We sell toys through large retail chains, which reopen our prices every autumn. For next year's football range we need a remote-controlled soccer robot on wheels, about as big as a mug, that gathers a ball and shoots it.

1. It drives forward and back and spins on the spot on smooth indoor floors, at 0.35 m/s or more.
2. It plays with our hollow ball of 40 mm and 3 g. It takes the ball in by driving at it, keeps it while spinning and reversing, and shoots it at 2 m/s or more. The next shot is ready within 1 s.
3. It obeys our existing hand controller, which sends 38 kHz infrared from any side, held above the robot. Its eyes light up.
4. In play it is at most 100 mm wide, 145 mm long and 155 mm high. The packing tray is 105 mm long. Anything longer is fitted by the child without tools, and fits only the right way.
5. It weighs at most 300 g with cells.
6. It runs on three AAA cells (4.5 V) and draws no more than 2.7 W when driving.
7. It takes a child's hand pressing 50 N on the head. Anything that sticks out in front takes 16 N rearward at its tip (a wall at full speed) and 5 N upward (picked up by it).
8. It meets EN 71-1 and IEC 62115. Cells are reached only with a tool, no screw gets lost, and a reversed cell does no harm. A child who pushes the robot along the floor must not strip the drive.
9. Team colours need no new tools.
10. We take 200,000 a year at 6.50 euros each, ex works, without cells or packing.
11. You have a toy maker's usual shop: toolroom, presses, die casting, blow and injection moulding, spraying and pad printing, and board assembly. Your suppliers cover wire goods, turned and headed parts, rubber, foam, textiles, motors and electronics.

# The design

Directions: x across, y to the rear from the wheel axis, z up from the floor.

**What the brief asks of the mechanism**

1. The loads are small except those from children. The robot weighs 2.2 to 2.6 N, but a hand adds 50 N on the head. Pushing the toy drives the gears backwards. These two cases size the chassis and the drive.
2. A 3 g ball at 2 m/s carries 6 mJ. The striker, friction and spin take their share, so I aim for about 30 mJ a shot.

**Standing and steering around a ball**

3. Two driven wheels and a tail roller. Four wheels would scrub in every spin, and the front pair would have to squeeze in beside the ball: a 49 mm pocket in a body about 75 mm wide leaves 13 mm a side for wheel, bearing and walls. The cells lie across the back, so the weight rests on the wheels and on a roller 43.5 mm behind them.
4. The wheels are 49 mm across. At 920 degrees/s (16.1 rad/s) they give 16.1 × 0.0245 = 0.39 m/s.

**Three motors in a narrow body**

5. Two 130-size motors end to end need 2 × 28 mm with their tabs, plus 2 × 13.4 mm of gears, or 83 mm. Only 61.6 mm lies between the wheel hubs. So the motors lie one behind the other and point opposite ways.
6. Each wheel has three spur stages of module 0.5: 32:8, 35:10 and 36:10, together 50.4:1. The drive gives 20 N mm running and 75 N mm at stall. With at most 1.7 N on the two tyres and a friction of 1, each slips at 0.85 × 24.5 = 21 N mm, so the tyres give way before a motor stalls, unless a hand presses the robot down.
7. Price decides the gearbox. Bought gearmotors and ball bearings lose to moulded acetal gears on steel pins and greased bores moulded into the ABS frame and cover. Both wheels use the same gears, and all three motors and motor pinions are alike.
8. The second gear of each wheel drive is a slip clutch: two spring bars grip an octagon on its pinion. It slips at about 37 N mm, which is 37 × 3.6 / 0.9 = 148 N mm at the wheel. That is twice the motor's stall, so it slips only when a child forces the wheel.

**Shooting on AAA cells**

9. A solenoid must deliver 30 mJ in about 4 ms, over 7 W before its losses, and these cells sag at 1.7 A. A spring stores the work slowly instead. Its rate is 0.42 N/mm, so it pushes with 5.5 N cocked and 2.1 N after 8 mm: (5.5 + 2.1) / 2 × 8 = 30 mJ.
10. A snail cam draws the striker back and drops it at a step. It rises 8.8 mm in 270 degrees, or 1.87 mm/rad. The spring asks 5.5 × 1.87 = 10 N mm, and friction under the finger 0.2 × 5.5 × 11 = 12 N mm. With the rails I estimate 28 N mm. The third motor gives 35 N mm through 81:1.
11. At 510 degrees/s one turn takes 0.71 s. A leaf switch parks the cam on a dwell with the striker cocked, so a shot needs only another 30 to 65 degrees. A rubber pad stops the striker at the end of each stroke.

**Keeping the ball**

12. The pocket ends in a half circle of about 24.5 mm radius, which centres the ball in front of the striker. Two guides widen the mouth to about 84 mm.
13. A fixed nib over the ball would brake it as it rolls. A free acetal roller of 3.2 mm on a rocking keeper rides over the crown instead. Its underside hangs at 38.7 mm, so the ball lifts it by 1.3 mm; the keeper allows 2.3 mm. A small spring presses it down with 0.22 N. In reverse the drag of the roller's pins pulls the ball outward, and a tight curve throws it to the pocket's side, where the roller holds it least. So in reverse the main board must give the inner wheel's motor at least 65% of the outer one's voltage; this rule for its software isn't in the model yet. Unloaded, the motor's 9400 rpm would turn a wheel at 9400 × 6 / 50.4 = 1119 degrees/s, and 20 N mm, with the stall at 75, cost it 1119 × 20 / 75 = 298. That leaves the outer one 821 degrees/s and the inner one 0.65 × 1119 − 298 = 429, over half the outer one's speed. Spinning on the spot stays free.

**Guides that come off**

14. Without guides the robot is about 94 mm long and fits the tray. The guides are acetal, on split snap pegs. Two flats let each into its own socket one way up. They don't yet keep it out of the other one: turned by 30 degrees it meets the same pair of flats, 1.6 and 1.7 mm from the axis, and the peg's play takes up that 0.1 mm. One flat must be cut clearly deeper than the other, or the flange needs a key of its own.
15. The peg's root is solid, 4.3 mm across. Lifting with 5 N at the tip gives 5 × 33.6 / 7.8 = 22 MPa.

**A hand on the head**

16. The push lands 26 mm behind the axle, so the tail roller takes 50 × 26 / 43.5 = 30 N and each wheel 10 N. The roller's pin bears up against a hood in the chassis floor, and two ribs lead the load to the rear screws.

**Cells, light and signals**

17. The battery door has two tongues and one necked M2 screw that stays in the door. Ribs beside each plus contact stand 0.5 mm proud and 4.5 mm apart: a plus pip reaches through, a flat minus end does not. A MOSFET on the main board also blocks a reversed total voltage; against a single reversed cell only the ribs help.
18. The receiver sits in the head under a small window in the crown, where the controller should see it from any side. One green lens makes the whole face; it is sprayed black except for the eyes, with an LED behind each. The LEDs and the receiver stand on the head board, the receiver's lens just under 2 mm below the window.
19. The gearbox leads pass through one window in the right frame, which has a slot so they can be laid in. Five leads run up the hollow neck. Of the leads that meet at the main board, only those of the two wheel motors fit each other's sockets.

**Making it, 200,000 a year**

- Shells, chassis, door, arms, head, wheels, frames and covers: ABS, injection moulded. Body walls are 1.3 mm, ribs 1.2 mm, draft usually 0.6 degrees, and 3 degrees where steel shuts on steel. Team colour lies in pieces of its own, so a new colour is only new pellets.
- Gears, cam, striker, keeper, rollers and guides: acetal, injection moulded, because they slide or snap.
- Tyres: moulded TPE. Lens and receiver window: moulded polycarbonate.
- Half axles and cam shaft: cold-headed from C10C wire, knurled and nickel plated. Turning would waste wire and time.
- Springs: coiled wire. Contacts: stamped DC01 strip, nickel plated. Stop pad: die-cut rubber.
- Two FR4 boards, machine placed.
- Bought: motors, switches, pins, connectors, two LEDs, the infrared receiver, one insert and 35 screws.

**Assembly**

1. Press the pinions on the motors and the output gears on their shafts. Join the clutches, and fit roller and spring to the keeper.
2. Load the left frame with pins, motors, gears and shafts, and screw on its cover. From the inside add pad, cam, striker and keeper.
3. Put the right wheel's motor and the leaf switch in the right frame and close it on the left one. Then fit the right gears, cover and the main board.
4. Put the tail roller in the chassis and screw the gearbox down over it. A finger on the gearbox keeps the roller's pin in.
5. Screw the arms to the front shell; fit contacts, switch and shoulder caps to the rear shell. Plug in the leads. Close the shells round the chassis with two screws from behind, under the battery door, and four from below.
6. Screw the lens and the head board to the front of the head and slide the band on. Put the window and the ears in the rear half, plug in the head's leads and close the head round the neck.
7. Press on the wheels. The half axles butt in the middle, so the force runs from axle to axle and past the gears.
8. Screw on the battery door. The cells and the guides go in at home.

In use only the cells are changed. The wheels are not made to come off.

**Check against the brief**

1. Speed: 0.39 m/s by calculation, but only while a wheel needs no more than about 13 N mm. The full 20 N mm leave 821 degrees/s, or 0.35 m/s, and no margin. The torque needed is to be measured on the floor; if it comes near 20 N mm, the wheels need a lower gear ratio and, as that draws more current, a thriftier motor. Spinning: the tail roller slides sideways and resists with about 0.3 × 0.9 N × 43.5 = 12 N mm, and the wheels give 2 × 20 / 24.5 × 36.6 = 60 N mm; met.
2. Shot: estimated at 2.7 m/s; to be tested. Next shot: 0.71 s by calculation; to be tested, as worn cells slow the cam. Taking in and keeping the ball: to be tested. This is the weakest point. A ball met too slowly is pushed ahead, and a tight curve in reverse, or dirt on the roller's pins, can lose it. Lifting the roller takes 0.22 × 1.3 = 0.29 mJ, and a rolling hollow ball brings that (5/6 × 3 g × v²) only from 0.34 m/s. Full speed, 0.39 m/s, leaves little for friction on the pins and for worn cells, and 0.35 m/s next to nothing. But the spring can't be much weaker: in a spin at 0.39 / 0.0366 = 10.7 rad/s (the tyres run 36.6 mm from the middle) a ball at the pocket's side, 33.5 mm ahead of the axle, needs 5/3 × 0.003 × 10.7² × 0.0335 = 0.019 N to stay, and the roller, 2.2 mm ahead of its centre and 21.5 mm above, gives 0.22 × 2.2 / 21.5 = 0.023 N. In reverse the drag of the pins comes on top, so there the main board must keep the inner wheel over half the outer one's speed. The robot then turns at 0.195 / 0.0732 = 2.7 rad/s at most, and the ball needs only 5/3 × 0.003 × 2.7² × 0.0335 = 0.001 N, which leaves most of the 0.023 N for the pins. Whether that is enough, only trials with the ball can show.
3. Infrared reception and lit eyes: to be tested. The receiver and the LEDs have their places, but how far to the side the receiver sees the controller through its window, and how evenly the eyes shine, must be tried.
4. Size: about 90 mm over the guides' ribs, 130 mm long and 138 mm high; 94 mm in the tray. Met. Guides that fit only the right way: missed, until their flats are changed.
5. Mass: the estimate was 227 g, and the pieces as drawn come to about 260 g with alkaline cells; under 300 g either way, to be weighed.
6. Power: 0.6 A × 4.5 V = 2.7 W, with no margin; to be tested. If the robot draws more, it needs a thriftier motor.
7. Head, 50 N: estimated at 16 MPa in the chassis; to be tested. Guide, 5 N upward: 22 MPa at the peg by calculation; whether the snap and the flats hold is to be tested. Guide, 16 N rearward: about 270 N mm at the blade's root; to be tested.
8. Tool-only access and captive screw: met. Reversed cells, clutch torque and both standards: to be tested. The left motor pinion ends only 0.9 mm short of the clutch wheel, so the end play of the motor we buy must be confirmed.
9. Colours: met.
10. Price: not costed, so the 6.50 euros aren't shown; pieces, bought parts and assembly must be priced before release. Moulded bores, shared gears, three equal motors and the one-piece lens serve it.

**To do next**

This is not done yet.

1. Try the keeper and its spring with the ball, driving in on fresh and on worn cells, spinning and reversing, also in the tightest curve that the main board allows. If the ball gets lost there, the 65% must go up. If it is pushed ahead on the way in, the wheels need a lower gear ratio, with the spin held to its present speed. This holds up the release.
2. Change the guides' flats so that neither guide enters the other's socket. This holds it up too.

design.py (build123d, millimetres) builds the pieces and their assembly, and ends with product, the parts list, where each made piece names the folder of its shop programs. Its other words: bodies: what moves as one, the first standing still; joins: how the copies of a body hold; joints: a tree, each at 0 in the pose drawn; stops: copies that meet at the end of a range; couples: gears, screws, belts and cables; followers: pushed along until they touch; rolls: how it runs on the floor; springs: their two ends; cables: drawn only; order: each copy with the way it comes from, and how far; show: about six seconds of the product at work; along: threaded on before the wire is fixed; yearly: how many are made in a year; spec: the ratings, loads, sizes and flows of such a product; drives: what moves each axis; tools: tool points with their payload. Part 1 of 3:

FILE: design.py
"""Remote-controlled soccer robot: two driven wheels, a cam-cocked striker in the ball pocket, and a lit face.

The wheel axis runs along x over the origin; the face looks toward -y; the robot's left is +x.
"""
import functools
import math

from build123d import *


# Moulding
WALL = 1.3
RIB = 1.2
DRAFT = 0.6
SLOPE = math.tan(math.radians(DRAFT))
SHUT_DRAFT = 3  # at the edges of windows where steel shuts on steel
SHUT_SLOPE = math.tan(math.radians(SHUT_DRAFT))
CORNER_R, ROOT_R = 0.6, 0.4  # inside corners between walls, and the roots of ribs and bosses
SEAM_GAP = 0.15
FAR = 90  # a cutter's reach past the piece

# Tapping screws of 2 mm and their bosses
SCREW_D, SCREW_HEAD_D, SCREW_HEAD_H = 2, 3.8, 1.65
PILOT_D, PILOT_DEPTH, CLEAR_D, BOSS_D, CORE_D = 1.6, 5.3, 2.3, 4.4, 2.1
WELL_D, TUBE_D = 4.4, 6.6

# Coil springs are given as: outer diameter, wire, active coils, free length, fitted length

# Wheels
WHEEL_R = 24.5
AXLE = (0, WHEEL_R)  # y, z
WHEEL_X, WHEEL_WIDTH = 34.6, 9.9
TYRE_WIDTH, TYRE_SEAT_R, TYRE_BORE_R = 3.4, 22, 21.8  # the tyre is stretched on
LIP_R, LIP_T, SEAT_END, BEAD_SQUEEZE = 22.9, 1, 3.6, 0.15  # its bead is clamped from both sides, between the drum and a lip under the tread
DRUM_R, DISH_R, DISC_R = 23.1, 17.4, 14.7
HUB_X, HUB_D = 30.8, 6.2
ARCH_R = 26  # the opening in the flank

# Body. Plan rows: z, half width, y of the back
FLANK = [(10, 37, 53.3), (36, 38, 55), (62, 37, 51.8)]
SHOULDER = [FLANK[-1], (82, 31, 45)]
FRONT_Y, FRONT_SWEEP, FRONT_CORNER_R = -36.8, 2.2, 8.5
BACK_SWEEP, BACK_CORNER_R = 3.3, 11
# Lines over the top: y, z in the middle, and how far the crown has dropped at CROWN_X
CROWN_X = 42
CHEST = [(-39.5, 40, 0), (-36.6, 46.5, 0.5), (-33.5, 50.8, 2.3), (-28, 56, 5.5), (-21, 62, 7.8), (-12, 68.3, 8.3), (-3, 73.2, 6.8), (8, 76.8, 4.2), (20, 78.2, 3.2), (26, 78.6, 3.2)]
DECK = [(0, 78.7, 3.2), (20, 78.2, 3.2), (34, 77.6, 3.2), (43, 76.1, 3.8), (50, 72, 5), (57, 63, 5)]
SEAM_Y = 20
SEAM = [(3.4, 0), (3.4, 50), (5, 53), (SEAM_Y, 63), (SEAM_Y, 100)]  # y, z: between front and rear shell
CHIN = [(-45, 15.4), (-31, 16.2), (-29, 19.5), (-25, 29)]  # y, z: lower edge of the front shell
SILL_Z = 19  # between rear shell and chassis
SHELL_SCREW = (25, 71.6)  # x, z
FRONT_SCREW, REAR_SCREW = (28.2, -22.6, 26), (26.5, 41, 20.5)  # x, y, z of the joint face

# Neck and collar
NECK_R, NECK_TOP = 18.7, 82.4
SPIGOT = [(6, -14.8), (13.2, -5), (13.6, 0), (13.2, 5), (6, 14.8)]  # x, y from the neck's axis
FLANGE_R, FLANGE_Z = 16.5, 84
COLLAR = [(0, -12.6, 40), (15.5, -10.5, 9), (21.6, 3, 20), (22, 24, 0)]
COLLAR_FLOOR, COLLAR_RISE = (-11.5, 67.2), 0.31
NECK_BLEND = [(4.6, 69.4, 17), (2.1, 71.4, 14), (0.6, 73.6, 9), (-0.5, 76.8, 2)]  # rings round the neck's foot: flare and z at the front, and tilt

# Ball pocket and paddles
POCKET_R, POCKET_Y, POCKET_TOP, POCKET_CORNER_R = 24.5, -33.5, 44.2, 3
POCKET_SEAM_Y, POCKET_WALL_TOP, POCKET_DRAFT = -30.2, 43.8, 0.9
POCKET_BACK = POCKET_Y + POCKET_R
SOCKET = (28.2, 20.2)  # x, z
SOCKET_D, SOCKET_Y, SOCKET_L, PEG_D = 7, -39.2, 8.4, 4.4
PEG_LENGTH, PEG_ROUND, PEG_BARB, PEG_SLOT, PEG_SOLID = 10.1, 2.5, 0.32, 2, 4.9  # the solid shank bears the paddle, and its split tip only snaps: 13 N on, 19 N off
PEG_FLATS = [(0, 1.6), (210, 1.7)]  # direction and distance: each paddle fits its own socket, one way up
PADDLE_LINE = [(25.6, -40.6), (26.2, -42.3), (42.2, -54.2), (43.2, -75)]  # x, y
PADDLE_GUSSET = [(26.6, -40.8), (32, -40.8), (31.9, -42.4), (35.5, -47.3), (35, -48.6)]  # x, y: the rib deepens toward the flange
PADDLE_FLANGE_X, PADDLE_FLANGE_R = (24.7, 34.4), 5.8
PADDLE_T, PADDLE_HEIGHT, PADDLE_FLARE, PADDLE_RISE = 1.8, 11.5, 1.6, 10
PADDLE_DISC_Y, PADDLE_DISC_R, PADDLE_BLEND_R = -63.5, 10.3, 8
KEEPER_PIVOT = (-5.5, 40.3)  # y, z
KEEPER_R, KEEPER_Y, KEEPER_FRONT, KEEPER_T, KEEPER_LIFT = 23.3, -32.3, -34.6, 1.5, 4.4
KEEPER_EDGE = [(KEEPER_FRONT - 0.1, 38.9), (-29, 35.8, 30), (-23, 32.8, 14), (-18.8, 31.6), (-17.7, 27.4, 3.5), (-14.7, 26.2), (-14.2, 31.4, 1.6), (-11, 31.8)]  # y, z
KEEPER_LUG_X, KEEPER_TAIL, KEEPER_BAR, TRUNNION_D, TRUNNION_X = 12, 6, 3.6, 2.4, 16.9
CATCH = (-35.7, KEEPER_PIVOT[1])  # y, z of the roller, hung low enough to bear on a 40 mm ball 18 degrees ahead of its crown while it spins
CATCH_D, CATCH_L, CATCH_EYE_X, CATCH_PIN_L = 3.2, 28, 16, 6

# Chassis
FLOOR_Z, TUB_X = 4, 33.8
AXLE_GAP_R = 8  # the side walls are open behind the wheels
BELLY = [(-58, 27.6), (-22, 8, 30), (-11, FLOOR_Z, 25), (70, FLOOR_Z)]  # y, z
BELLY_EDGE = 2.5
BOWL = [(FLOOR_Z, 32.8, 46.8), (7.5, 35.6, 51), (12.5, 37.15, 53.6), (21, 37.65, 54.5)]  # rows as for the flank
ROLLER = (43.5, 6)  # y, z
ROLLER_WIDTH, ROLLER_PIN_D, ROLLER_PIN_L = 5, 2, 12
HOOD_X = 4.6  # the roller's pin bears up against the cheeks of a hood in the floor

# Arms. Rows: y, z of the top strip, x of its outer edge, z of the crease
ARM = [(-40, 61.2, 22, 49), (-32, 61.4, 27, 52.3), (-24, 62.6, 31, 57.2), (-16, 67.8, 32, 62.6), (-8, 73.2, 32, 67.4), (0, 77.7, 32, 71.3), (8, 80.3, 32, 73.8), (16, 79.9, 32, 74.3), (24, 78.9, 32, 74.3)]
ARM_X, ARM_OUT, ARM_END, ARM_WALL = 25.8, 40.1, 23.4, 1.3
ARM_EDGE = [(-45, 46.3), (-27.5, 46.3, 6), (-6, 59.6, 60), (9, 66.2, 8), (30, 66.2)]  # y, z of the lower edge
FIST_X, FIST_FRONT, FIST_BACK, FIST_CREASE, FIST_LEAN = 15.8, -37.7, -27.2, 52.6, 26
ARM_GAP, ARM_GAP_SPAN, ARM_TAB_YS, ARM_TAB_W = 1.5, (-25.5, 6), (-18, -7.2), 1.2  # the inner edge stands clear of the chest on two tabs
ARM_HUB_R = 8.1
LUG = (28.2, -26.6, 64.9)  # x, y, top
ARM_SCREW = (21.5, -30.4, 50.2)
ARM_PIN = (28, 30.3, 17.4, 73.2)  # x from, x to, y, foot
ARM_HOOK = (22, 74.9, 77.2)  # y of its toe, and z of the notch that takes the rear shell
CAP = (23, 72.8)  # y, z
CAP_R, CAP_X, CAP_RECESS_R, CAP_RECESS, CAP_BAR_W, CAP_BAR_ANGLE = 9.1, 40.3, 6.5, 1.6, 2.8, 40
CAP_STEM_Z = 69.4
STEM_W, STEM_H, STEM_GROOVE = 5.6, 7.4, 1.2  # stems of caps and ears

# Battery bay, for three AAA cells (IEC LR03, 10.5 x 44.5 at most)
CELL_D, CELL_L, CELL_PITCH = 10.3, 44.3, 10.8
BAY_X, BAY_Y, BAY_Z = 24.3, 33.5, 35
BAY_TOP = BAY_Z + 3 * CELL_PITCH
CELL_Y = BAY_Y + CELL_D / 2 + 0.05
CELL_ZS = [BAY_Z + (k + 0.5) * CELL_PITCH for k in range(3)]
DOOR_EDGE = [(42.5, 33.5), (39.3, 79)]  # y, z
DOOR_SCREW = (40.2, 70.8)  # y of the joint face, z
DOOR_SCREW_L, DOOR_NECK_L, DOOR_NECK_D, DOOR_HOLE_D = 8, 4.7, 1.5, 1.7  # a captive M2 screw: undone, its thread stays behind the door's hole
INSERT_D, INSERT_L = 3, 4
DOOR_TONGUE_X, DOOR_TONGUE_Y, DOOR_TONGUE_W, DOOR_TONGUE_DROP = 12, 52.4, 6, 2.2
CONTACT_T, CONTACT_W, CONTACT_H, CONTACT_R, CONTACT_LINK = 0.3, 4.2, 8.6, 1, 7
GUARD_GAP, GUARD_PROUD, GUARD_H = 4.5, 0.5, 6.6  # ribs beside each plus contact: a pip of 3.8 x 0.8 reaches it, a flat minus end does not
SIGN_X, SIGN_L, SIGN_W, SIGN_DEPTH = 17, 4.4, 1, 0.3
TANG_W, TANG_L, TANG_BARB, TAG_L, TAG_HOLE = 3, 2, 0.25, 4.5, 1.2
CONTACT_X = BAY_X - CONTACT_T - 0.05
CELL_SIDES = (1, -1, 1)  # where each cell's minus end lies
CELL_SPRING = (4, 0.4, 4, 7, 2 * CONTACT_X - CELL_L)  # within the minus pole's flat of 4.3; 3.4 N on the shortest cell, 5 N on the longest
SWITCH = (48.2, 25.6)  # y of its plate, z
SWITCH_PITCH, SWITCH_TRAVEL, SWITCH_LEVER, SWITCH_PLATE = 15, 3, 3, 0.4

# Head. Half outlines from the crown down: x, z, corner radius
HEAD_SEAM_Y, HEAD_FLOOR = 5, 82.5
HEAD = [(0, 137.2, 280), (24.5, 136, 1), (29.8, 129.8, 1), (30.3, 117, 170), (27.7, 86, 1), (24.4, HEAD_FLOOR, 1)]
HEAD_RIM = [(0, 136, 280), (22.4, 135.1, 1), (27.3, 129.8, 1), (28.5, 112, 170), (26, 89, 1), (21.7, 84.7, 1)]
HEAD_WAIST = [(0, 135.3, 280), (24, 134, 1.3), (29.1, 127.3, 1.3), (29.7, 115, 150), (27, 89, 1.3), (23.4, 85.2, 1.3)]
HEAD_BACK = [(0, 129.6, 280), (23, 128.2, 6), (27.7, 121.8, 6), (28.2, 110, 70), (25.6, 94, 6), (21.4, 89.8, 6)]
WINDOW = [(0, 132.6, 280), (21.2, 131.9, 3.5), (24.3, 128.3, 3.5), (24.8, 115, 170), (23, 91.6, 3.5), (19.8, 88.2, 3.5)]
LEAN_Z = 128  # leaning sections are placed by their y at this height
RIM_Y, FACE_LEAN, BEVEL_DEPTH = -12.6, 0.085, 3
BROW_Y, BROW_LEAN = -5.2, 0.05
WAIST_Y, BACK_Y, BACK_DEPTH, BACK_LEAN = 22, 40.5, 4.4, -0.11
FACE_FLOOR_Y = -2.5
DOME_R, DOME_TIP, LENS_T = 230, (-12.5, 129), 1.2  # the dome's foremost y, and its z
EYE_Z, EYE_X = 109.7, 10.8
GATE_RELIEF_W, GATE_RELIEF_DEPTH = 3, 2.2
LENS_SCREW_ZS = (96.3, 124.5)
FACE_WINDOWS = [(89.8, 93.3), (127.4, 130.8)]  # z, in the floor behind the lens
HEAD_SCREWS, HEAD_POST_Y = [(17, 121.3), (16, 98.7)], 14
BAND_T, BAND_RIDGE_Y, BAND_FRONT, BAND_REAR = 1.4, 2, -3, 8.6
BAND_TONGUE_ZS, BAND_TONGUE_W, BAND_HOOK_W = (96, 124.5), 4, 8  # each tongue has a T-head behind the bezel's wall
EAR = (15.6, 108.9)  # y, z
EAR_X, EAR_R, EAR_TOP_R, EAR_RECESS_R, EAR_H, EAR_TILT, EAR_TOE = 29.7, 12.7, 8.3, 6.5, 7.6, 3.4, 2
SKYLIGHT = (17, 135.85)  # y, z
SKYLIGHT_R, SKYLIGHT_PLUG_D, SKYLIGHT_TILT = 5.5, 6.5, 7.3
BOARD_T, BOARD_HOLE = 1.2, 2.2
HEAD_BOARD_Y, HEAD_BOARD_SCREW_ZS = 9, (107, 117)
HEAD_BOARD = [(7, 131, 1), (7, 116, 1), (15.5, 116, 1), (15.5, 103, 1)]  # x, z
HEAD_PLUG = (-8, 106)  # x, z
EYE_LED = (3.5, 2.8, 1.9)
RECEIVER_Z, RECEIVER_W, RECEIVER_L, RECEIVER_LENS_D = 129, 5, 7, 4  # its lens looks up through the skylight

# Gear trains. Each stage: teeth of the wheel, teeth of the pinion, direction from wheel to pinion
MODULE, PRESSURE_ANGLE, SHIFT, BACKLASH = 0.5, 20, 0.3, 0.08  # pinions are shifted out and wheels in; the backlash comes off the wheels
LEFT_TRAIN = [(36, 10, 17), (35, 10, -42), (32, 8, -158)]  # 50.4 : 1
RIGHT_TRAIN = [*LEFT_TRAIN[:2], (32, 8, 0)]
KICK_TRAIN = [(36, 8, 20), (36, 8, 115), (32, 8, 7)]  # 81 : 1
CAM = (4.5, 44)  # y, z
LAYERS = [(17.2, 19.7), (20.2, 22.9), (23.4, 26.3)]  # x of the wheels' faces, from the motor outward
PINION_OVER, GEAR_PLAY, GEAR_WEB, GEAR_HUB, GEAR_HUB_D = 0.4, 0.15, 1.3, 0.3, 4
MOTOR_PINION_W, MOTOR_PINION_GAP = 2.5, 0.2  # set off the boss with the shaft pushed in; the shaft's end play leaves it short of the clutch wheel
CLUTCH_FLATS, CLUTCH_BAR, CLUTCH_WEB_W, CLUTCH_WEB_T, CLUTCH_RIM_R = 5.6, 1.2, 3.5, 1.3, 6.8  # slips at 37 N mm, or 0.15 N m at the wheel: twice the motor's stall
CLUTCH_GATE_R, CLUTCH_GROOVE_W, CLUTCH_GROOVE_DEPTH = 2, 1.2, 0.45  # the stub of the pinion's gate runs in a groove of the wheel's web
PIN_D, PIN_L, PIN_X = 1.5, 12, 16
RUN, PRESS = 0.1, 0.04  # play and interference on a diameter; the gears' bores are moulded to 0.03
SHAFT_D, JOURNAL_D, CAM_SEAT_D, SHAFT_FLANGE_D, SHAFT_FLANGE_H = 2.5, 3, 2, 4.6, 0.75
AXLE_SPAN, CAM_SHAFT_SPAN = (0.05, 41.9), (-14.85, 30.3)  # x; the half axles butt in the middle, and so back each other when the wheels are pressed on

# Gearbox. Outlines: y, z, corner radius
FRAME_X, FRAME_OUT, COVER_X, COVER_OUT, PIP_X = 15, 16.2, 27.2, 28.4, 30.5
CASE_WALL, BEARING_X, BEARING_D = 1.2, 19.8, 5.4  # the greased bores carry 0.3 MPa at 0.02 m/s
CASE_MOUTH = (-6.8, 46)  # y, z: the corner of the opening toward the pocket
CASE_BOTTOM, CASE_TOP, CASE_FRONT, CASE_BACK = 7.3, 68.2, -11.3, 31.8
NOSE = [(CASE_FRONT, 31, 4), (CASE_FRONT, 16, 4), (-3, CASE_BOTTOM, 4), (33, CASE_BOTTOM, 3)]
BROWLINE = [(1, CASE_TOP, 4), (-8.3, 58, 4), (-8.3, 36, 3)]
FRAME = [*NOSE, (38.6, 13, 3), (38.6, 29, 3), (CASE_BACK, 33.2, 0.5), (CASE_BACK, CASE_TOP, 3), *BROWLINE]
COVERS = {1: [*NOSE, (36.5, 14, 3), (36.5, 29, 3), (28.4, 33, 2), (28.4, 56, 4), (19, CASE_TOP, 6), *BROWLINE],
          -1: [*NOSE, (36.5, 14, 3), (36.5, 29, 3), (23, 33, 2), (17, 38.9, 5), (1, 38.9, 6)]}
FRAME_SCREWS = [(-3, 12.8), (28, 47.6), (2.7, 64.3)]
FRAME_BOSS_D, FRAME_SPIGOT_D, FRAME_PILOT_X = 5.9, 3.6, 7
COVER_SCREWS = {1: [(4, 11.6), (31.8, 26), (24, 38), (-2.5, 56)], -1: [(4, 11.6), (31.8, 26)]}
COVER_SEAT_D, COVER_SEAT_H, COVER_PLAY = 7, 1, 0.06  # a cover's first and last post locate it
REAR_FOOT, FRONT_FOOT = (19.7, ROLLER[0], 11.5), (25.3, -15.5, 17)  # x, y, z of the joint face
FOOT_T = 1.5
VENTS = [(3, 31, 0, 9.5), (8, 28, 66, 70), (30, 34, 52, 64.5), (36.8, 40, 14.5, 27.5)]  # y, y, z, z: gaps in the walls beside the motors
WIRE_WINDOW, WIRE_WINDOW_D, WIRE_SLOT = (23, 38.8), 5.4, (35, 37.4)  # the leads are laid in from the back, through the slot
MAIN_BOARD_X = -20
MAIN_BOARD = [(-9, 42, 1), (31, 42, 1), (31, 66.5, 1), (-2, 66.5, 1), (-9, 60, 1)]
MAIN_BOARD_SCREWS, MAIN_BOARD_REST = [(-5.4, 55.6), (27, 63)], (-5.2, 45.6)  # a driver reaches both screws over the wheel

# 130-size motor
MOTOR_D, MOTOR_FLATS, MOTOR_L, MOTOR_CAP = 20.1, 15.1, 25, 5
MOTOR_BOSS_D, MOTOR_BOSS_H, MOTOR_SHAFT_D, MOTOR_SHAFT_L = 6.1, 1.6, 2, 9
MOTOR_TAB_X, MOTOR_TAB_L = 6.6, 3

# Kicker
STROKE, CAM_R, CAM_BASE_R, CAM_T = 8, 11, 2.2, 3  # the finger stops 0.8 short of the base; the pad gives 0.6
CAM_PARK, CAM_DWELL, CAM_RISE = 35, 65, 270  # degrees; the switch closes about 85 before the drop, and the motor coasts 20 to 55
LOBE_R, LOBE_NOSE_R, LOBE_X, LOBE_RAMP = 4.2, 1.8, -10.8, 2.7  # the ramp lifts the switch's leaf as the gearbox is closed
STRIKER_X, STRIKER_FOOT, STRIKER_FACE_T = 3.5, 12.5, 1.8
STRIKER_LEAD = 0.8  # the face leaves the pocket wall's slot at each kick, and its back edges lead it in again
RAIL_X, GUIDE_PIN_L = 10, 9
GROOVE, TONGUE = (29.8, 31.7), (1, 18)  # z of the rails' groove, y of the tongue that runs in it
FINGER_Y = CAM[0] + CAM_R
FINGER_BACK = FINGER_Y + 3
SPRING_Z, SPRING_D, SPRING_WIRE, SPRING_FITTED = 40.7, 5.5, 0.5, 12
KICK_SPRING = (SPRING_D, SPRING_WIRE, 12, 25, SPRING_FITTED)  # 0.42 N/mm: 5.5 N cocked, 2.1 N released, 30 mJ
KEEPER_SPRING_AT, KEEPER_SPRING_FOOT = (13.5, -1), GROOVE[1] + RIB  # x, y; it stands on the left rail
KEEPER_SPRING = (2.4, 0.3, 10, 7.5, KEEPER_PIVOT[1] - KEEPER_T - KEEPER_SPRING_FOOT)  # 1.4 N; the roller presses on the ball with 0.22 N
PAD_T, PAD_W, PAD_H, PAD_R, PAD_Z = 2, 7, 4.4, 1, 27
CAM_SWITCH_T, CAM_SWITCH_H, CAM_SWITCH_PITCH, CAM_SWITCH_HOLE, CAM_SWITCH_PEG = 3.5, 3.5, 5, 2.1, 1.5
LEAF_L, LEAF_W, LEAF_T, LEAF_GAP, LEAF_TAIL = 13, 2.5, 0.15, 1, 2.5
LEAF_REACH, LEAF_PRESSED = 10, 1.6  # at the cam's axis: it closes after 0.7, and bears 2.5
LEAF_ANGLE = math.degrees(math.atan(LEAF_PRESSED / LEAF_REACH))
CAM_SWITCH = (-8.3, CAM[0] - LOBE_R + LEAF_PRESSED - 0.03, CAM[1] + LEAF_REACH)  # its side, and the root of the leaf that the lobe presses

# Connectors: pitch, length over the poles, depth, height of the socket, height with the plug
JST_ZH, JST_PH, PICOBLADE = (1.5, 3, 3.5, 4.5, 5.6), (2, 3.9, 4.5, 6, 8), (1.25, 3, 3.2, 4.2, 5.7)
SOCKETS = {"switch": (2.8, 45.3), "kick": (9.1, 45.3), "left": (15, 45.3), "right": (20.6, 45.3)}  # y, z on the main board
PLUGS = {"switch": (3, JST_ZH), "kick": (2, PICOBLADE), "left": (2, JST_ZH), "right": (2, JST_ZH)}  # poles and series: only the wheels' plugs are alike, and so are their pins
BATTERY_SOCKET, HEAD_SOCKET = (27, 45.6), (8.2, 63.4)
HEAD_LEADS = ("red", "black", "yellow", "orange", "green")

SIDES = (1, -1)  # left, right


# ---------------------------------------------------------------- drafted features

def spot(axis, u, v, w):
    """The point w along an axis, with u and v on the other two in their order."""
    return Vector({"x": (w, u, v), "y": (u, w, v), "z": (u, v, w)}[axis])


def both(half):
    """A whole outline from its +x half."""
    return [*half, *[(-p[0], *p[1:]) for p in reversed(half) if p[0]]]


def rect(u0, u1, v0, v1, r=0):
    return [(u0, v0, r), (u1, v0, r), (u1, v1, r), (u0, v1, r)]


def corners(points):
    """Each corner of an outline, with the directions to its neighbours and its radius."""
    for k, p in enumerate(points):
        here, before, after = (Vector(*q[:2]) for q in (p, points[k - 1], points[(k + 1) % len(points)]))
        yield here, (before - here).normalized(), (after - here).normalized(), p[2] if len(p) > 2 else 0


def inset(points, by):
    """An outline moved inward, its radii following."""
    hand = math.copysign(1, sum(a[0] * b[1] - a[1] * b[0] for a, b in zip(points, [*points[1:], points[0]])))
    moved = []
    for here, back, on, r in corners(points):
        first, second = Vector(back.Y, -back.X) * hand, Vector(-on.Y, on.X) * hand
        there = here + (first + second) * (by / (1 + first.dot(second)))
        moved.append((there.X, there.Y, r and max(r - math.copysign(1, on.cross(back).Z * hand) * by, 0.5)))
    return moved


def outline(axis, points, at, lean=0):
    """A closed outline of lines and corner arcs across an axis; a head section may lean."""
    place = lambda p: spot(axis, p.X, p.Y, at + lean * (LEAN_Z - p.Y))
    bends = []
    for here, back, on, r in corners(points):
        half = math.radians(back.get_angle(on)) / 2
        reach = r / math.tan(half)
        bends.append([place(p) for p in (here + back * reach, here + (back + on).normalized() * (r / math.sin(half) - r), here + on * reach)] if r else [place(here)])
    edges = []
    for bend, following in zip(bends, [*bends[1:], bends[0]]):
        if len(bend) > 1:
            edges.append(Edge.make_three_point_arc(*bend))
        edges.append(Edge.make_line(bend[-1], following[0]))
    return Wire(edges)


def prism(axis, points, start, end, draft=DRAFT):
    """An outline drawn along an axis, narrowing by the draft from start to end."""
    way = spot(axis, 0, 0, end - start)
    solid = Solid.extrude(Face(outline(axis, points, start)), way)
    sides = [face for face in solid.faces() if abs(face.normal_at().dot(way.normalized())) < 0.5]
    return solid.draft(sides, Plane(spot(axis, 0, 0, start), z_dir=way), draft) if draft else solid


def across(points, reach=FAR):
    """A side outline (y, z) drawn across the whole width."""
    return prism("x", points, -reach, reach, 0)


def rod(axis, at, d, start, end, draft=DRAFT):
    """A round boss or pocket, d across at start, narrowing by the draft."""
    plane, length = Plane(spot(axis, *at, start), z_dir=spot(axis, 0, 0, end - start)), abs(end - start)
    if not draft:
        return Solid.make_cylinder(d / 2, length, plane)
    return Solid.make_cone(d / 2, d / 2 - length * math.tan(math.radians(draft)), length, plane)


def post(axis, at, d, start, end):
    """A round boss on a flat wall, with its root rounded."""
    r, toe, length = d / 2, d / 2 + ROOT_R + 0.05, abs(end - start)
    profile = outline("y", [(0, -0.1), (toe, -0.1), (toe, 0), (r, 0, ROOT_R), (r - length * SLOPE, length), (0, length)], 0)
    return Plane(spot(axis, *at, start), z_dir=spot(axis, 0, 0, end - start)).location * Solid.revolve(Face(profile), 360, Axis.Z)


def bore(axis, at, d, start, end):
    return rod(axis, at, d, start, end, 0)


def seat_bore(axis, at, mouth, end, d, draft=0):
    """A core-pin hole with its lead-in."""
    return rod(axis, at, d, mouth, end, draft).fuse(rod(axis, at, d + 0.6, mouth, mouth + math.copysign(0.4, end - mouth), 40))


def stub(axis, at, d, start, end, lead=0.5):
    """A plain pin with a lead-in at its end."""
    neck = end - math.copysign(lead, end - start)
    return bore(axis, at, d, start, neck).fuse(rod(axis, at, d, neck, end, 40))


def drafted_bore(at, mouth, end, d):
    """Along x, d across at its narrow end."""
    return seat_bore("x", at, mouth, end, d + 2 * SLOPE * abs(end - mouth), DRAFT)


def pilot(axis, at, mouth, way):
    """For a tapping screw."""
    return seat_bore(axis, at, mouth, mouth + way * PILOT_DEPTH, PILOT_D + PILOT_DEPTH * SLOPE, DRAFT)


def eased(solid, way, r=CORNER_R):
    """A cup, or the room in it, with the edges of its end toward that way rounded."""
    return solid.fillet(r, solid.faces().sort_by(Axis((0, 0, 0), way))[-1].edges())


def creases(part, hollow, where=lambda at: True):
    """The sharp inside (hollow) or outside edges of a solid, as far as their middles lie in the place given."""
    solid, meeting, found = part.solid(), {}, []
    for face in solid.faces():
        for edge in face.edges():
            meeting.setdefault(edge, []).append(face)
    for edge, faces in meeting.items():
        if len(faces) == 2 and where(at := edge @ 0.5):
            one, other = (face.normal_at(at) for face in faces)
            if one.dot(other) < 0.8 and solid.is_inside(at + (one - other) * 0.02) == hollow:
                found.append(edge)
    return found


def roots(part, axis, at):
    """The edges round the ribs that stand free on a flat wall."""
    flats = part.faces().filter_by(axis).filter_by_position(axis, at - 0.01, at + 0.01)
    return [edge for face in flats for wire in face.inner_wires() for edge in wire.edges()]


def pair(solid):
    """A feature and its mirror image on the other side."""
    return [solid, solid.mirror(Plane.YZ)]


def polar(at, r, angle):
    return at[0] + r * math.cos(math.radians(angle)), at[1] + r * math.sin(math.radians(angle))


# ---------------------------------------------------------------- the body's skin

def front_plan(half, _):
    return both([(0, FRONT_Y, 200), (half - 0.75, FRONT_Y + FRONT_SWEEP, FRONT_CORNER_R), (half, SEAM_Y + 4)])


def rear_plan(half, back):
    return both([(0, back, 150), (half - BACK_SWEEP, back - BACK_SWEEP, BACK_CORNER_R), (half - 0.35, 26, 60), (half + 0.05, 0)])


def walls(plan, rows, wall, ruled=False):
    return Solid.make_loft([outline("z", inset(plan(half, back), wall), z) for z, half, back in rows], ruled)


def crowned(line, wall):
    """All that lies under a top line, crowned from side to side."""
    sections = []
    for x in (-CROWN_X, 0, CROWN_X):
        curve = [Vector(x, y, z - drop * abs(x) / CROWN_X) for y, z, drop in line]
        ways = [(curve[min(k + 1, len(curve) - 1)] - curve[max(k - 1, 0)]).normalized() for k in range(len(curve))]
        curve = [p + Vector(0, way.Z, -way.Y) * wall for p, way in zip(curve, ways)]
        steps = [sum(math.dist(a[:2], b[:2]) for a, b in zip(line[:k], line[1:])) for k in range(len(line))]
        foot = [curve[-1], Vector(x, curve[-1].Y, 0), Vector(x, curve[0].Y - 3, 0), curve[0]]
        sections.append(Wire([Edge.make_spline(curve, parameters=steps), *(Edge.make_line(a, b) for a, b in zip(foot, foot[1:]))]))
    return Solid.make_loft(sections)


@functools.cache
def hull(end, wall=0):
    """The front (-1) or rear (1) of the body as a solid, less a wall."""
    plan, line = (front_plan, CHEST) if end < 0 else (rear_plan, DECK)
    with BuildPart() as solid:
        add(walls(plan, FLANK, wall))
        add(walls(plan, SHOULDER, wall, True))
        add(crowned(line, wall), mode=Mode.INTERSECT)
    return solid.part


@functools.cache
def hull_room(end):
    """The room inside it, with the corner between top and sides rounded."""
    room = hull(end, WALL).solid()
    return room.fillet(CORNER_R, creases(room, False, lambda at: at.Z > 40 and (at.Y < SEAM_Y if end < 0 else at.Y > SEAM[0][0])))


def shoulder_x(z):
    (z0, x0, _), (z1, x1, _) = SHOULDER
    return x0 - 0.3 + (x1 - x0) * (z - z0) / (z1 - z0)


def behind_seam():
    return across([*SEAM, (FAR, 100), (FAR, 0)])


def under_chin(up=0):
    return across([*[(y, z + up) for y, z in CHIN], (10, 29), (10, -20), (CHIN[0][0], -20)])


def under_sill(up=0):
    return across([(-FAR, -20), (FAR, -20), (FAR, SILL_Z + up + (FAR - 25) * SLOPE), (-FAR, SILL_Z + up - (FAR + 25) * SLOPE)])


def arches(inner=30, grow=0):
    return pair(bore("x", AXLE, 2 * (ARCH_R + grow), inner, FAR))


def door_room(grow=0):
    """What the battery door takes of the back."""
    (y0, z0), (y1, z1) = DOOR_EDGE
    return across(inset([(y0, z0), (y1, z1), (y1, 100), (70, 100), (70, z0 - (70 - y0) * SLOPE)], -grow))


def under_collar(wall):
    """The strip down the middle of the chest that lies over the collar's floor."""
    y, z = COLLAR_FLOOR
    floor = across([(y - 10, z - wall - 10 * COLLAR_RISE), (y + 40, z - wall + 40 * COLLAR_RISE), (y + 40, 100), (y - 10, 100)])
    return floor & prism("y", rect(-23.4, 23.4, 50, 110), y - 9, SEAM_Y + 5)


def collar():
    y, z = COLLAR_FLOOR
    low, high = ([(p[0], p[1], p[2]) for p in inset(both(COLLAR), by)] for by in (1.2, -3))
    sections = [outline("z", points, z + up + COLLAR_RISE * (LEAN_Z - y), -COLLAR_RISE) for points, up in ((low, 0), (high, 7))]
    return Solid.make_loft(sections, True)


def spigot(by=0):
    return inset(both([(x, SEAM_Y + y) for x, y in SPIGOT]), by)


def neck(end, wall=0):
    """The front or rear half of the neck, up to the face that the head stands on."""
    column = rod("z", (0, SEAM_Y), 2 * (NECK_R - wall), 69 if wall else 70, NECK_TOP + 1)
    return column & prism("y", rect(-25, 25, 60, NECK_TOP - wall), SEAM_Y - end * wall, SEAM_Y + end * 20)


def neck_room(end):
    room = neck(end, WALL).solid()
    return room.fillet(CORNER_R, creases(room, False, lambda at: at.Z > 80 and end * (at.Y - SEAM_Y) > 0))


def neck_blend():
    """The flare from the neck into the collar's floor, which fades toward the sides."""
    rings = []
    for flare, z, tilt in NECK_BLEND:
        r, rise = NECK_R + min(flare, flare / 4), Vector(0, *polar((0, 0), 1, tilt))
        rings.append(Wire.make_circle(r, Plane(Vector(0, SEAM_Y - NECK_R - flare, z) + rise * r, x_dir=rise, z_dir=rise.cross(Vector(-1, 0, 0)))))
    return Solid.make_loft(rings) & prism("y", rect(-25, 25, 60, 90), -10, SEAM_Y - 5, 0)


def neck_top(end):
    """Half of the keyed spigot and the flange that the head closes round."""
    half = prism("y", rect(-25, 25, 70, FLANGE_Z + 1.4), SEAM_Y, SEAM_Y + end * 20)
    flange = bore("z", (0, SEAM_Y), 2 * FLANGE_R, 80, 90) & prism("y", rect(-25, 25, FLANGE_Z, FLANGE_Z + 1.4), SEAM_Y, SEAM_Y + end * 20)
    return [prism("z", spigot(), NECK_TOP - 1, FLANGE_Z + 0.6, 0) & half, flange]


def mouth(grow=0):
    return inset(rect(-POCKET_R, POCKET_R, 0, POCKET_TOP, POCKET_CORNER_R), -grow)


def peg(play, start, end):
    """The left socket's bore or, less its play, the peg; two flats key it."""
    x, z = SOCKET
    flats = [prism("y", rect(x + at - play / 2, x + 4, z - 3, z + 3), SOCKET_Y + PEG_ROUND - 2 * play, end + 1, -DRAFT).rotate(Axis((x, 0, z), (0, -1, 0)), way) for way, at in PEG_FLATS]
    return bore("y", SOCKET, PEG_D - play, start, end).cut(*flats)


# ---------------------------------------------------------------- body

def arm_pin_notches():
    x0, x1, y, z = ARM_PIN
    return pair(prism("y", rect(x0 - 0.1, x1 + 0.1, z - 0.5, SHOULDER[1][0]), y - 0.1, SEAM_Y + 1, -SHUT_DRAFT))


def arm_screw_way(start):
    """The way for an arm's screw and its driver, up through the pocket's roof."""
    x, y, z = ARM_SCREW
    return [rod("z", (x, y), WELL_D + 2 * SLOPE * (POCKET_TOP - start), start, POCKET_TOP + 2.5), bore("z", (x, y), CLEAR_D, POCKET_TOP, z + 1)]


def front_foot_holes(start):
    """A foot's pilot hole, and the slot that cores out its arm."""
    x, y, z = FRONT_SCREW
    slot = inset(rect(x - 0.9, x + 0.9, SOCKET_Y + SOCKET_L + 0.3, y - BOSS_D / 2, 0.5), (start - z) * SLOPE)
    return [bore("z", (x, y), PILOT_D, start, z + PILOT_DEPTH), prism("z", slot, start, z + PILOT_DEPTH - 0.2)]


def make_front_shell():
    post_x, post_z = SHELL_SCREW
    foot_x, foot_y, foot_z = FRONT_SCREW
    arm_x, arm_y, arm_z = ARM_SCREW
    with BuildPart() as inside:  # ribs and bosses
        add(prism("y", mouth(1.7), FRONT_Y, POCKET_SEAM_Y))  # lining of the pocket
        add(prism("y", rect(-21, 21, POCKET_TOP - 1, POCKET_TOP + 1.7), FRONT_Y, POCKET_BACK) & bore("z", (0, POCKET_Y), 2 * POCKET_R - 0.4, 0, FAR))
        add(pair(rod("y", SOCKET, SOCKET_D - 0.2, FRONT_Y, SOCKET_Y + SOCKET_L)))
        add(pair(prism("y", rect(arm_x - 3.8, arm_x + 3.8, arm_z - WALL - 0.07, 60), FRONT_Y, arm_y + 3.8)))
        add(pair(rod("y", SHELL_SCREW, BOSS_D + 0.3, -6, SEAM_Y + 1)))
        add(pair(prism("y", rect(post_x - 0.9, post_x + 0.9, post_z, 80), -6, SEAM_Y - 0.2)))
    with BuildPart() as shell:
        add(hull(-1))
        add(collar(), mode=Mode.SUBTRACT)
        add([neck(-1), neck_blend()])
        add(hull_room(-1) - under_collar(WALL + 0.1), mode=Mode.SUBTRACT)
        add([behind_seam(), *arches()], mode=Mode.SUBTRACT)
        add(prism("z", rect(-40, 40, -34, 30), 0, 15, 0), mode=Mode.SUBTRACT)
        add(inside.part & hull(-1, WALL / 2))
        add(pair(rod("y", SOCKET, SOCKET_D, SOCKET_Y, FRONT_Y + FRONT_SWEEP + 0.9, -8)))
        add(neck_top(-1))
        add([neck_room(-1), prism("z", spigot(WALL), 78, FAR, 0)], mode=Mode.SUBTRACT)
        add([under_chin(), prism("y", mouth(), FRONT_Y - 1, 0, -DRAFT)], mode=Mode.SUBTRACT)
        add(pair(prism("y", rect(foot_x - BOSS_D / 2, foot_x + BOSS_D / 2, foot_z - 0.1, foot_z + 6.5), FRONT_Y, foot_y + BOSS_D / 2) & hull(-1, WALL / 2)))  # feet
        add(pair(peg(0, SOCKET_Y, SOCKET_Y + SOCKET_L + 0.1)), mode=Mode.SUBTRACT)
        add(pair(rod("y", SOCKET, PEG_D + 0.8, SOCKET_Y, SOCKET_Y + 0.5, 45)), mode=Mode.SUBTRACT)
        add(pair(pilot("y", SHELL_SCREW, SEAM_Y + 1, -1)), mode=Mode.SUBTRACT)
        for hole in front_foot_holes(foot_z - 1):
            add(pair(hole), mode=Mode.SUBTRACT)
        # seats for the arms
        add(pair(prism("y", rect(arm_x - 2.6, arm_x + 2.6, arm_z - 0.07, 70), FRONT_Y, arm_y + 2.5)), mode=Mode.SUBTRACT)
        for way in arm_screw_way(POCKET_TOP - 8):
            add(pair(way), mode=Mode.SUBTRACT)
        add(arm_pin_notches(), mode=Mode.SUBTRACT)
    return shell.part


def contact_places():
    """The battery contacts: side, z of the middle, and whether it bridges two cells."""
    low, middle, high = CELL_ZS
    return [(1, low, False), (-1, (low + middle) / 2, True), (1, (middle + high) / 2, True), (-1, high, False)]


def tang_slot():
    """The slot for a contact's tang, with a crush rib in its middle."""
    half = (TANG_W - PRESS) / 2
    return both([(half, CONTACT_X + CONTACT_T), (half, CONTACT_X - 0.8), (0.5, CONTACT_X - 0.8), (0.45, CONTACT_X + 0.09)])


def pole_guards():
    """Two ribs beside each plus contact."""
    near, far = GUARD_GAP / 2, GUARD_GAP / 2 + RIB
    return [prism("y", rect(-side * (CONTACT_X - GUARD_PROUD), -side * (BAY_X + 0.5), z + way * near, z + way * far), BAY_Y, BAY_Y + GUARD_H)
            for side, z in zip(CELL_SIDES, CELL_ZS) for way in (1, -1)]


def pole_signs():
    """Plus and minus in the bay's floor, under each cell's ends."""
    long, short = SIGN_L / 2, SIGN_W / 2
    bar = lambda x, z, u, v: prism("y", rect(x - u, x + u, z - v, z + v), BAY_Y - SIGN_DEPTH, BAY_Y, 0)
    return [sign for side, z in zip(CELL_SIDES, CELL_ZS) for sign in (bar(side * SIGN_X, z, long, short), bar(-side * SIGN_X, z, long, short) + bar(-side * SIGN_X, z, short, long))]


def bay(grow=0):
    return inset(rect(-BAY_X, BAY_X, BAY_Z, BAY_TOP, CORNER_R + 0.1), -grow)


def contact_seats():
    """Where the contacts stand, the corner between the bay's floor and its end is left square."""
    return [seat for z in CELL_ZS for seat in pair(prism("y", rect(BAY_X - 2, BAY_X, z - GUARD_GAP / 2, z + GUARD_GAP / 2), BAY_Y, BAY_Y + 1, -DRAFT))]


def rear_room():
    """Inside the rear shell, round the battery bay, with its corners rounded."""
    room = hull(1, WALL).cut(door_room(WALL), eased(prism("y", bay(WALL), 45, BAY_Y - RIB), FRONT, CORNER_R + RIB)).solid()
    front, ledge_z = SEAM[0][0], DOOR_EDGE[0][1] - WALL
    room = room.fillet(CORNER_R, creases(room, False, lambda at: at.Y > front and at.Z > ledge_z + 1))
    return room.fillet(CORNER_R - 0.1, creases(room, False, lambda at: at.Y > front and abs(at.Z - ledge_z) < 1))


def rear_shell_slots():
    """For the door's tongues and the shoulder caps' stems."""
    (ledge_y, ledge_z), half = DOOR_EDGE[0], DOOR_TONGUE_W / 2 + 0.7
    low, high = (CAP_STEM_Z + way * (STEM_H / 2 - STEM_GROOVE + 0.1) for way in (-1, 1))
    window = rect(DOOR_TONGUE_X - half, DOOR_TONGUE_X + half, ledge_z - 3, ledge_z + 0.5)
    return [*pair(prism("y", window, ledge_y, DOOR_TONGUE_Y + 0.1, SHUT_DRAFT).fuse(prism("y", window, ledge_y, BAY_Y - 3, -DRAFT))),
            *pair(prism("y", rect(31, 40, low, high), CAP[0] + STEM_W / 2 + 0.1, SEAM_Y - 1, -SHUT_DRAFT))]

def make_rear_shell():
    post_x, post_z = SHELL_SCREW
    foot_x, foot_y, foot_z = REAR_SCREW
    door_y, door_z = DOOR_SCREW
    switch_y, switch_z = SWITCH
    with BuildPart() as inside:  # ribs and bosses
        add(pair(rod("y", SHELL_SCREW, TUBE_D + 0.5, 45, SEAM_Y)))
        add(pair(prism("y", rect(post_x - 2, post_x + 2, post_z, 80), 45, SEAM_Y + 0.2)))
        add(rod("y", (0, door_z), 2 * INSERT_D + 0.3, 45, door_y - INSERT_L - 2.2))
        add(door_room(WALL / 2), mode=Mode.SUBTRACT)
        add(pair(prism("y", rect(foot_x - BOSS_D / 2, foot_x + BOSS_D / 2, foot_z - 0.1, foot_z + 6.5), 53, foot_y - BOSS_D / 2)))
        add(pair(rod("y", (SWITCH_PITCH / 2, switch_z), BOSS_D, 55, switch_y)))
    with BuildPart() as shell:
        add(hull(1))
        add(neck(1))
        fillet(creases(shell.part, True, lambda at: at.Y > SEAM_Y + 1), ROOT_R)  # the neck's root
        add(door_room(), mode=Mode.SUBTRACT)
        fillet(creases(shell.part, True, lambda at: at.Z < BAY_Z), ROOT_R)  # behind the door's sill
        add(rear_room(), mode=Mode.SUBTRACT)
        add(neck_top(1))
        add([neck_room(1), prism("z", spigot(WALL), 78, FAR, 0)], mode=Mode.SUBTRACT)
        add(inside.part & hull(1, WALL / 2))
        add(behind_seam(), mode=Mode.INTERSECT)
        add([under_sill(), *arches()], mode=Mode.SUBTRACT)
        add([eased(prism("y", bay(), BAY_Y, 44, -DRAFT), FRONT), *contact_seats()], mode=Mode.SUBTRACT)
        for z in CELL_ZS[:2]:  # ribs between the cells
            add(prism("y", rect(-18, 18, z + CELL_PITCH / 2 - 0.6, z + CELL_PITCH / 2 + 0.6), BAY_Y, BAY_Y + 2.2))
        fillet(roots(shell.part, Axis.Y, BAY_Y), ROOT_R)
        for z in CELL_ZS:
            add(pair(prism("y", [(x, z + up) for up, x in tang_slot()], BAY_Y - 2, BAY_Y + 1, 0)), mode=Mode.SUBTRACT)
        add(pole_guards())
        add(pole_signs(), mode=Mode.SUBTRACT)
        add(rod("y", (0, door_z), 2 * INSERT_D, door_y - 1, door_y))
        add(seat_bore("y", (0, door_z), door_y, door_y - INSERT_L - 1, INSERT_D - PRESS), mode=Mode.SUBTRACT)
        add(pair(rod("y", SHELL_SCREW, WELL_D, SEAM_Y + 1 + WALL, 45, -DRAFT)), mode=Mode.SUBTRACT)
        add(pair(bore("y", SHELL_SCREW, CLEAR_D, SEAM_Y, SEAM_Y + 4)), mode=Mode.SUBTRACT)
        add(pair(bore("y", SHELL_SCREW, BOSS_D, SEAM_Y - 1, SEAM_Y + 1)), mode=Mode.SUBTRACT)
        add(pair(bore("z", (foot_x, foot_y), PILOT_D, foot_z - 1, foot_z + PILOT_DEPTH)), mode=Mode.SUBTRACT)
        add(pair(pilot("y", (SWITCH_PITCH / 2, switch_z), switch_y, 1) & hull(1, 1)), mode=Mode.SUBTRACT)
        reach = (SWITCH_LEVER + SWITCH_TRAVEL) / 2 + 0.4
        add(prism("y", rect(-reach, reach, switch_z - 2, switch_z + 2, 0.5), 50, 60, 0), mode=Mode.SUBTRACT)
        add(rear_shell_slots(), mode=Mode.SUBTRACT)
    return shell.part


def over_door_sill(up=0):
    ledge_y, ledge_z = DOOR_EDGE[0]
    return across([(30, ledge_z + SEAM_GAP + up - (ledge_y - 30) * SLOPE), (70, ledge_z + SEAM_GAP + up + (70 - ledge_y) * SLOPE), (70, 100), (30, 100)])


def make_battery_door():
    door_y, door_z = DOOR_SCREW
    ledge_z = DOOR_EDGE[0][1]
    x0, x1 = DOOR_TONGUE_X - DOOR_TONGUE_W / 2, DOOR_TONGUE_X + DOOR_TONGUE_W / 2
    seat = door_y + DOOR_NECK_L  # of the screw's head
    with BuildPart() as inside:  # screw well, ribs that keep the cells in, roots of the tongues
        add([rod("y", (0, door_z), TUBE_D + 0.1, 52, seat - WALL), rod("y", (0, door_z), CLEAR_D + 2 * WALL, seat, door_y)])
        add(pair(prism("y", rect(DOOR_TONGUE_X - 0.7, DOOR_TONGUE_X + 0.7, CELL_ZS[0] - 2, CELL_ZS[2] + 2), 56, CELL_Y + CELL_D / 2 + 0.3)))
        add(pair(prism("y", rect(x0, x1, ledge_z - 1, ledge_z + 2.2), 56, DOOR_TONGUE_Y - 1.2)))
    with BuildPart() as door:
        add(hull(1))
        add(hull_room(1), mode=Mode.SUBTRACT)
        add(door_room(-SEAM_GAP), mode=Mode.INTERSECT)
        add(inside.part & hull(1, WALL / 2))
        fillet(creases(door.part, True, lambda at: abs(abs(at.X) - DOOR_TONGUE_X) < 1 and CELL_ZS[0] - 3 < at.Z < CELL_ZS[2] + 3), ROOT_R)  # the ribs' roots
        add(over_door_sill(), mode=Mode.INTERSECT)
        add(pair(prism("y", rect(x0 + 0.1, x1 - 0.1, ledge_z - DOOR_TONGUE_DROP, ledge_z + 2), DOOR_TONGUE_Y, DOOR_TONGUE_Y - 1.2, 0)))
        add([rod("y", (0, door_z), WELL_D, seat, 60, -DRAFT), rod("y", (0, door_z), CLEAR_D, seat - WALL, door_y - 1, -DRAFT)], mode=Mode.SUBTRACT)
        add(bore("y", (0, door_z), DOOR_HOLE_D, seat - WALL, seat), mode=Mode.SUBTRACT)
    return door.part


def over_belly(up=0, edge=BELLY_EDGE):
    """All that lies over the underside, whose edges are bevelled."""
    side = lambda rise: [*[(p[0], p[1] + rise, *p[2:]) for p in BELLY], (BELLY[-1][0], FAR), (BELLY[0][0], FAR)]
    if not edge:
        return across(side(up))
    rows = [(-TUB_X - edge, 2 * edge), (edge - TUB_X, 0), (TUB_X - edge, 0), (TUB_X + edge, 2 * edge)]
    return Solid.make_loft([outline("x", side(up + rise), x) for x, rise in rows], True)


def tub_plan(by=0):
    return inset(both([(0, FRONT_Y + 2), (TUB_X, FRONT_Y + 4, 7), (TUB_X, ARCH_R + 0.7)]), by)


def bowl(wall=0):
    rows = [(z + wall * (k == 0), half + 0.9 * wall * (k == 0), back + 0.9 * wall * (k == 0)) for k, (z, half, back) in enumerate(BOWL)]
    return walls(rear_plan, rows, wall * 1.15, True)


def keeper_side(grow=0):
    return across(inset([*KEEPER_EDGE, (KEEPER_EDGE[-1][0], 50), (KEEPER_EDGE[0][0], 50)], -grow))


def hood(wall, half):
    """The room for the tail roller, or with a wall the hood over it."""
    y, z = ROLLER
    r = z + 0.5 + wall
    return across([(y - r - 0.3, 0), (y + r + 0.3, 0), (y + r, z + r, r - 0.2), (y - r, z + r, r - 0.2)]) & prism("z", rect(-half, half, y - 10, y + 10), 0, 20)


def pin_slots():
    """Open from below, in the hood's cheeks."""
    (y, z), r = ROLLER, ROLLER_PIN_D / 2
    return prism("x", [(y - r - 0.1, 0), (y + r + 0.1, 0), (y + r + 0.02, z + r, r - 0.05), (y - r - 0.02, z + r, r - 0.05)], -FAR, FAR, 0) & prism("z", rect(-HOOD_X, HOOD_X, y - 5, y + 5), z + r, 0, -SHUT_DRAFT)


def make_chassis():
    front_x, front_y, front_z = FRONT_SCREW
    roller_y, roller_z = ROLLER
    pocket = (0, POCKET_Y)
    with BuildPart() as room:
        add(prism("z", both([(0, -45), (TUB_X - 2.2, -45), (TUB_X - 2.2, 35)])[1:], FLOOR_Z, 60, -DRAFT))
        add(over_belly(WALL + 0.1), mode=Mode.INTERSECT)
        add(bowl(WALL) & prism("z", rect(-50, 50, ARCH_R + 0.7, FAR), FLOOR_Z, 30, -DRAFT))
        add(rod("z", pocket, 2 * (POCKET_R + 1.7), FLOOR_Z, 50), mode=Mode.SUBTRACT)
        fillet(creases(room.part, False, lambda at: at.Z < SILL_Z and at.Y > FRONT_Y and math.dist((at.X, at.Y), pocket) < POCKET_R + 2), CORNER_R)  # the foot of the pocket's wall
    with BuildPart() as chassis:
        add(prism("z", tub_plan(), FLOOR_Z, 55))
        add(over_belly(), mode=Mode.INTERSECT)
        add((bowl() & under_sill(-0.05)).cut(*arches(0), prism("z", rect(-50, 50, -10, 18), 0, 30, 0)))
        add(room.part, mode=Mode.SUBTRACT)
        add(rod("z", pocket, 2 * POCKET_R - 0.8, 0, 60, -POCKET_DRAFT), mode=Mode.SUBTRACT)
        add(prism("z", rect(0.4 - POCKET_R, POCKET_R - 0.4, -50, POCKET_Y), 0, 60, -POCKET_DRAFT), mode=Mode.SUBTRACT)
        # the side walls back the wheel arches; the pocket wall ends under the keeper
        back = ARCH_R + 1.5
        add(pair(prism("x", [(-50, 16.4), (-back - 0.2, 16.4), (-back + 0.2, WHEEL_R + back, back - 1), (back - 1.3, WHEEL_R + back, back - 2), (back - 0.75, 20), (30, 20), (30, 70), (-50, 70)], 30, 40, 0)), mode=Mode.SUBTRACT)
        add(prism("x", rect(-50, 0, POCKET_WALL_TOP, 70), -30, 30, 0), mode=Mode.SUBTRACT)
        add(prism("x", [(-50, 17), (POCKET_SEAM_Y - 0.1, 17), (POCKET_SEAM_Y + 0.4, 50), (-50, 50)], -30, 30, 0), mode=Mode.SUBTRACT)
        add(across([*[(p[0], p[1]) for p in CHIN[:2]], (POCKET_SEAM_Y - 0.1, 16.2), (POCKET_SEAM_Y, 20), (-45, 20)]), mode=Mode.SUBTRACT)
        add(pair(keeper_side(0.9) & prism("z", rect(KEEPER_LUG_X - 0.5, 30, -40, 0), 25, 60, -DRAFT)), mode=Mode.SUBTRACT)
        add(prism("z", rect(-STRIKER_X - 0.3, STRIKER_X + 0.3, POCKET_BACK - 3, POCKET_BACK + 4), STRIKER_FOOT - 0.5, 50, -DRAFT), mode=Mode.SUBTRACT)
        add(pair(prism("x", both([(AXLE_GAP_R, WHEEL_R - AXLE_GAP_R, AXLE_GAP_R - 0.3), (AXLE_GAP_R + 0.6, 60)]), 30, 40, 0)), mode=Mode.SUBTRACT)
        # a beam of two ribs carries the roller's hood to the gearbox's feet and the rear screws
        floor = over_belly(WALL / 2, 0)
        foot_x, _, foot_z = REAR_FOOT
        half, pin_end = ROLLER_PIN_D / 2 + 0.05, ROLLER_PIN_L / 2 + 0.15
        add(hood(RIB, HOOD_X) & bowl(WALL / 2))
        add(prism("z", rect(-foot_x, foot_x, roller_y - half - WALL - 0.1, roller_y + half + WALL + 0.1), FLOOR_Z + 1, foot_z - 0.2) & bowl(WALL / 2))
        fillet(creases(chassis.part, True, lambda at: abs(at.X) < foot_x - 1 and ARCH_R + 5 < at.Y < roller_y - half and at.Z > FLOOR_Z + 1), ROOT_R)
        add(pair(prism("z", [(foot_x, roller_y - 0.7), (REAR_SCREW[0], REAR_SCREW[1] - 0.7), (REAR_SCREW[0], REAR_SCREW[1] + 0.7), (foot_x, roller_y + 0.7)], FLOOR_Z + 1, foot_z - 0.2)))
        for x0, x1 in ((HOOD_X - 0.05, foot_x - 2.5), (-pin_end, 0.05 - HOOD_X), (2.5 - foot_x, -pin_end - WALL - 0.1)):
            add(prism("z", rect(x0, x1, roller_y - half, roller_y + half), roller_z - half, foot_z + 3, -DRAFT), mode=Mode.SUBTRACT)
        add([hood(0, ROLLER_WIDTH / 2 + 0.3), pin_slots()], mode=Mode.SUBTRACT)
        # screw tubes and bosses for the gearbox
        web = [(POCKET_R - 0.3, front_y - 3), (front_x, front_y - 3), (TUB_X - 1, front_y), (TUB_X - 1, front_y + 3.3), (POCKET_R - 3.2, front_y + 3.3)]
        add(pair(prism("z", web, FLOOR_Z + 1, front_z) & floor))
        for x, y, z in (FRONT_SCREW, REAR_SCREW):
            add(pair(rod("z", (x, y), TUBE_D + 0.4, FLOOR_Z + 1, z) & floor))
            add(pair(rod("z", (x, y), WELL_D, z - WALL, 0, -DRAFT)), mode=Mode.SUBTRACT)
            add(pair(bore("z", (x, y), CLEAR_D, z - 2, z + 1)), mode=Mode.SUBTRACT)
        for x, y, z in (FRONT_FOOT, REAR_FOOT):
            add(pair(rod("z", (x, y), BOSS_D + 0.2, FLOOR_Z + 1, z) & floor))
            add(pair(pilot("z", (x, y), z, -1)), mode=Mode.SUBTRACT)
        fillet(creases(chassis.part, True, lambda at: at.Z < FRONT_FOOT[2] - PILOT_DEPTH - 1 and math.dist((abs(at.X), at.Y), FRONT_FOOT[:2]) < BOSS_D / 2 + 0.2), ROOT_R)
    return chassis.part


# ---------------------------------------------------------------- arms, wheels and paddles

@functools.cache
def arm_body(wall=0):
    """The left arm as a solid that runs on down into the body, less a wall."""
    plan = [(FIST_X, FIST_FRONT, 0.8), (ARM_OUT - 0.9, FIST_FRONT + 1.6, 11.5), (ARM_OUT, 0, 300), (ARM_OUT, ARM_END), (ARM_X, ARM_END, 1), (ARM_X, FIST_BACK), (FIST_X, FIST_BACK, 0.8)]
    roof = [outline("y", [(10, 30), (10, top + 0.4 - 1.35 * wall), (edge - 0.3 * wall, top - 0.3 - 1.35 * wall), (ARM_OUT + 2, crease - 2 - 1.7 * wall), (ARM_OUT + 2, 30)], y) for y, top, edge, crease in ARM]
    nose = lambda by: inset([(0, FIST_FRONT - 0.8), (ARM_OUT + 9, FIST_FRONT + 2, 22), (ARM_OUT + 30, 40), (0, 40)], by + 1.1 * wall)
    lean = math.tan(math.radians(FIST_LEAN))
    with BuildPart() as arm:
        add(prism("z", inset(plan, wall), 44 - wall, 83))
        add(Solid.make_loft(roof), mode=Mode.INTERSECT)
        add(Solid.make_loft([outline("z", nose((z - FIST_CREASE) * lean), z) for z in (40, 85)], True), mode=Mode.INTERSECT)
    return arm.part


def arm_room():
    """The room inside it, with the corner between its roof and its outer wall and nose rounded."""
    room = arm_body(ARM_WALL).solid()
    return room.fillet(CORNER_R, creases(room, False, lambda at: at.Z > FIST_CREASE - 1 and at.Y < SEAM_Y and (at.X > ARM_OUT - 5 or at.X > FIST_X + 3 and at.Y < FIST_BACK - 4)))


def under_arm(up=0):
    return across([*[(p[0], p[1] + up, *p[2:]) for p in ARM_EDGE], (ARM_EDGE[-1][0], 0), (ARM_EDGE[0][0], 0)])


def cap_room():
    return bore("x", CAP, 2 * (CAP_R + SEAM_GAP), shoulder_x(CAP[1] + CAP_R), FAR)


def hook_notch(end=ARM_X + 6):
    toe, low, high = ARM_HOOK
    return prism("x", rect(SEAM_Y - 0.1, toe + 0.5, low, high), ARM_PIN[0] - 0.3, end, -DRAFT)
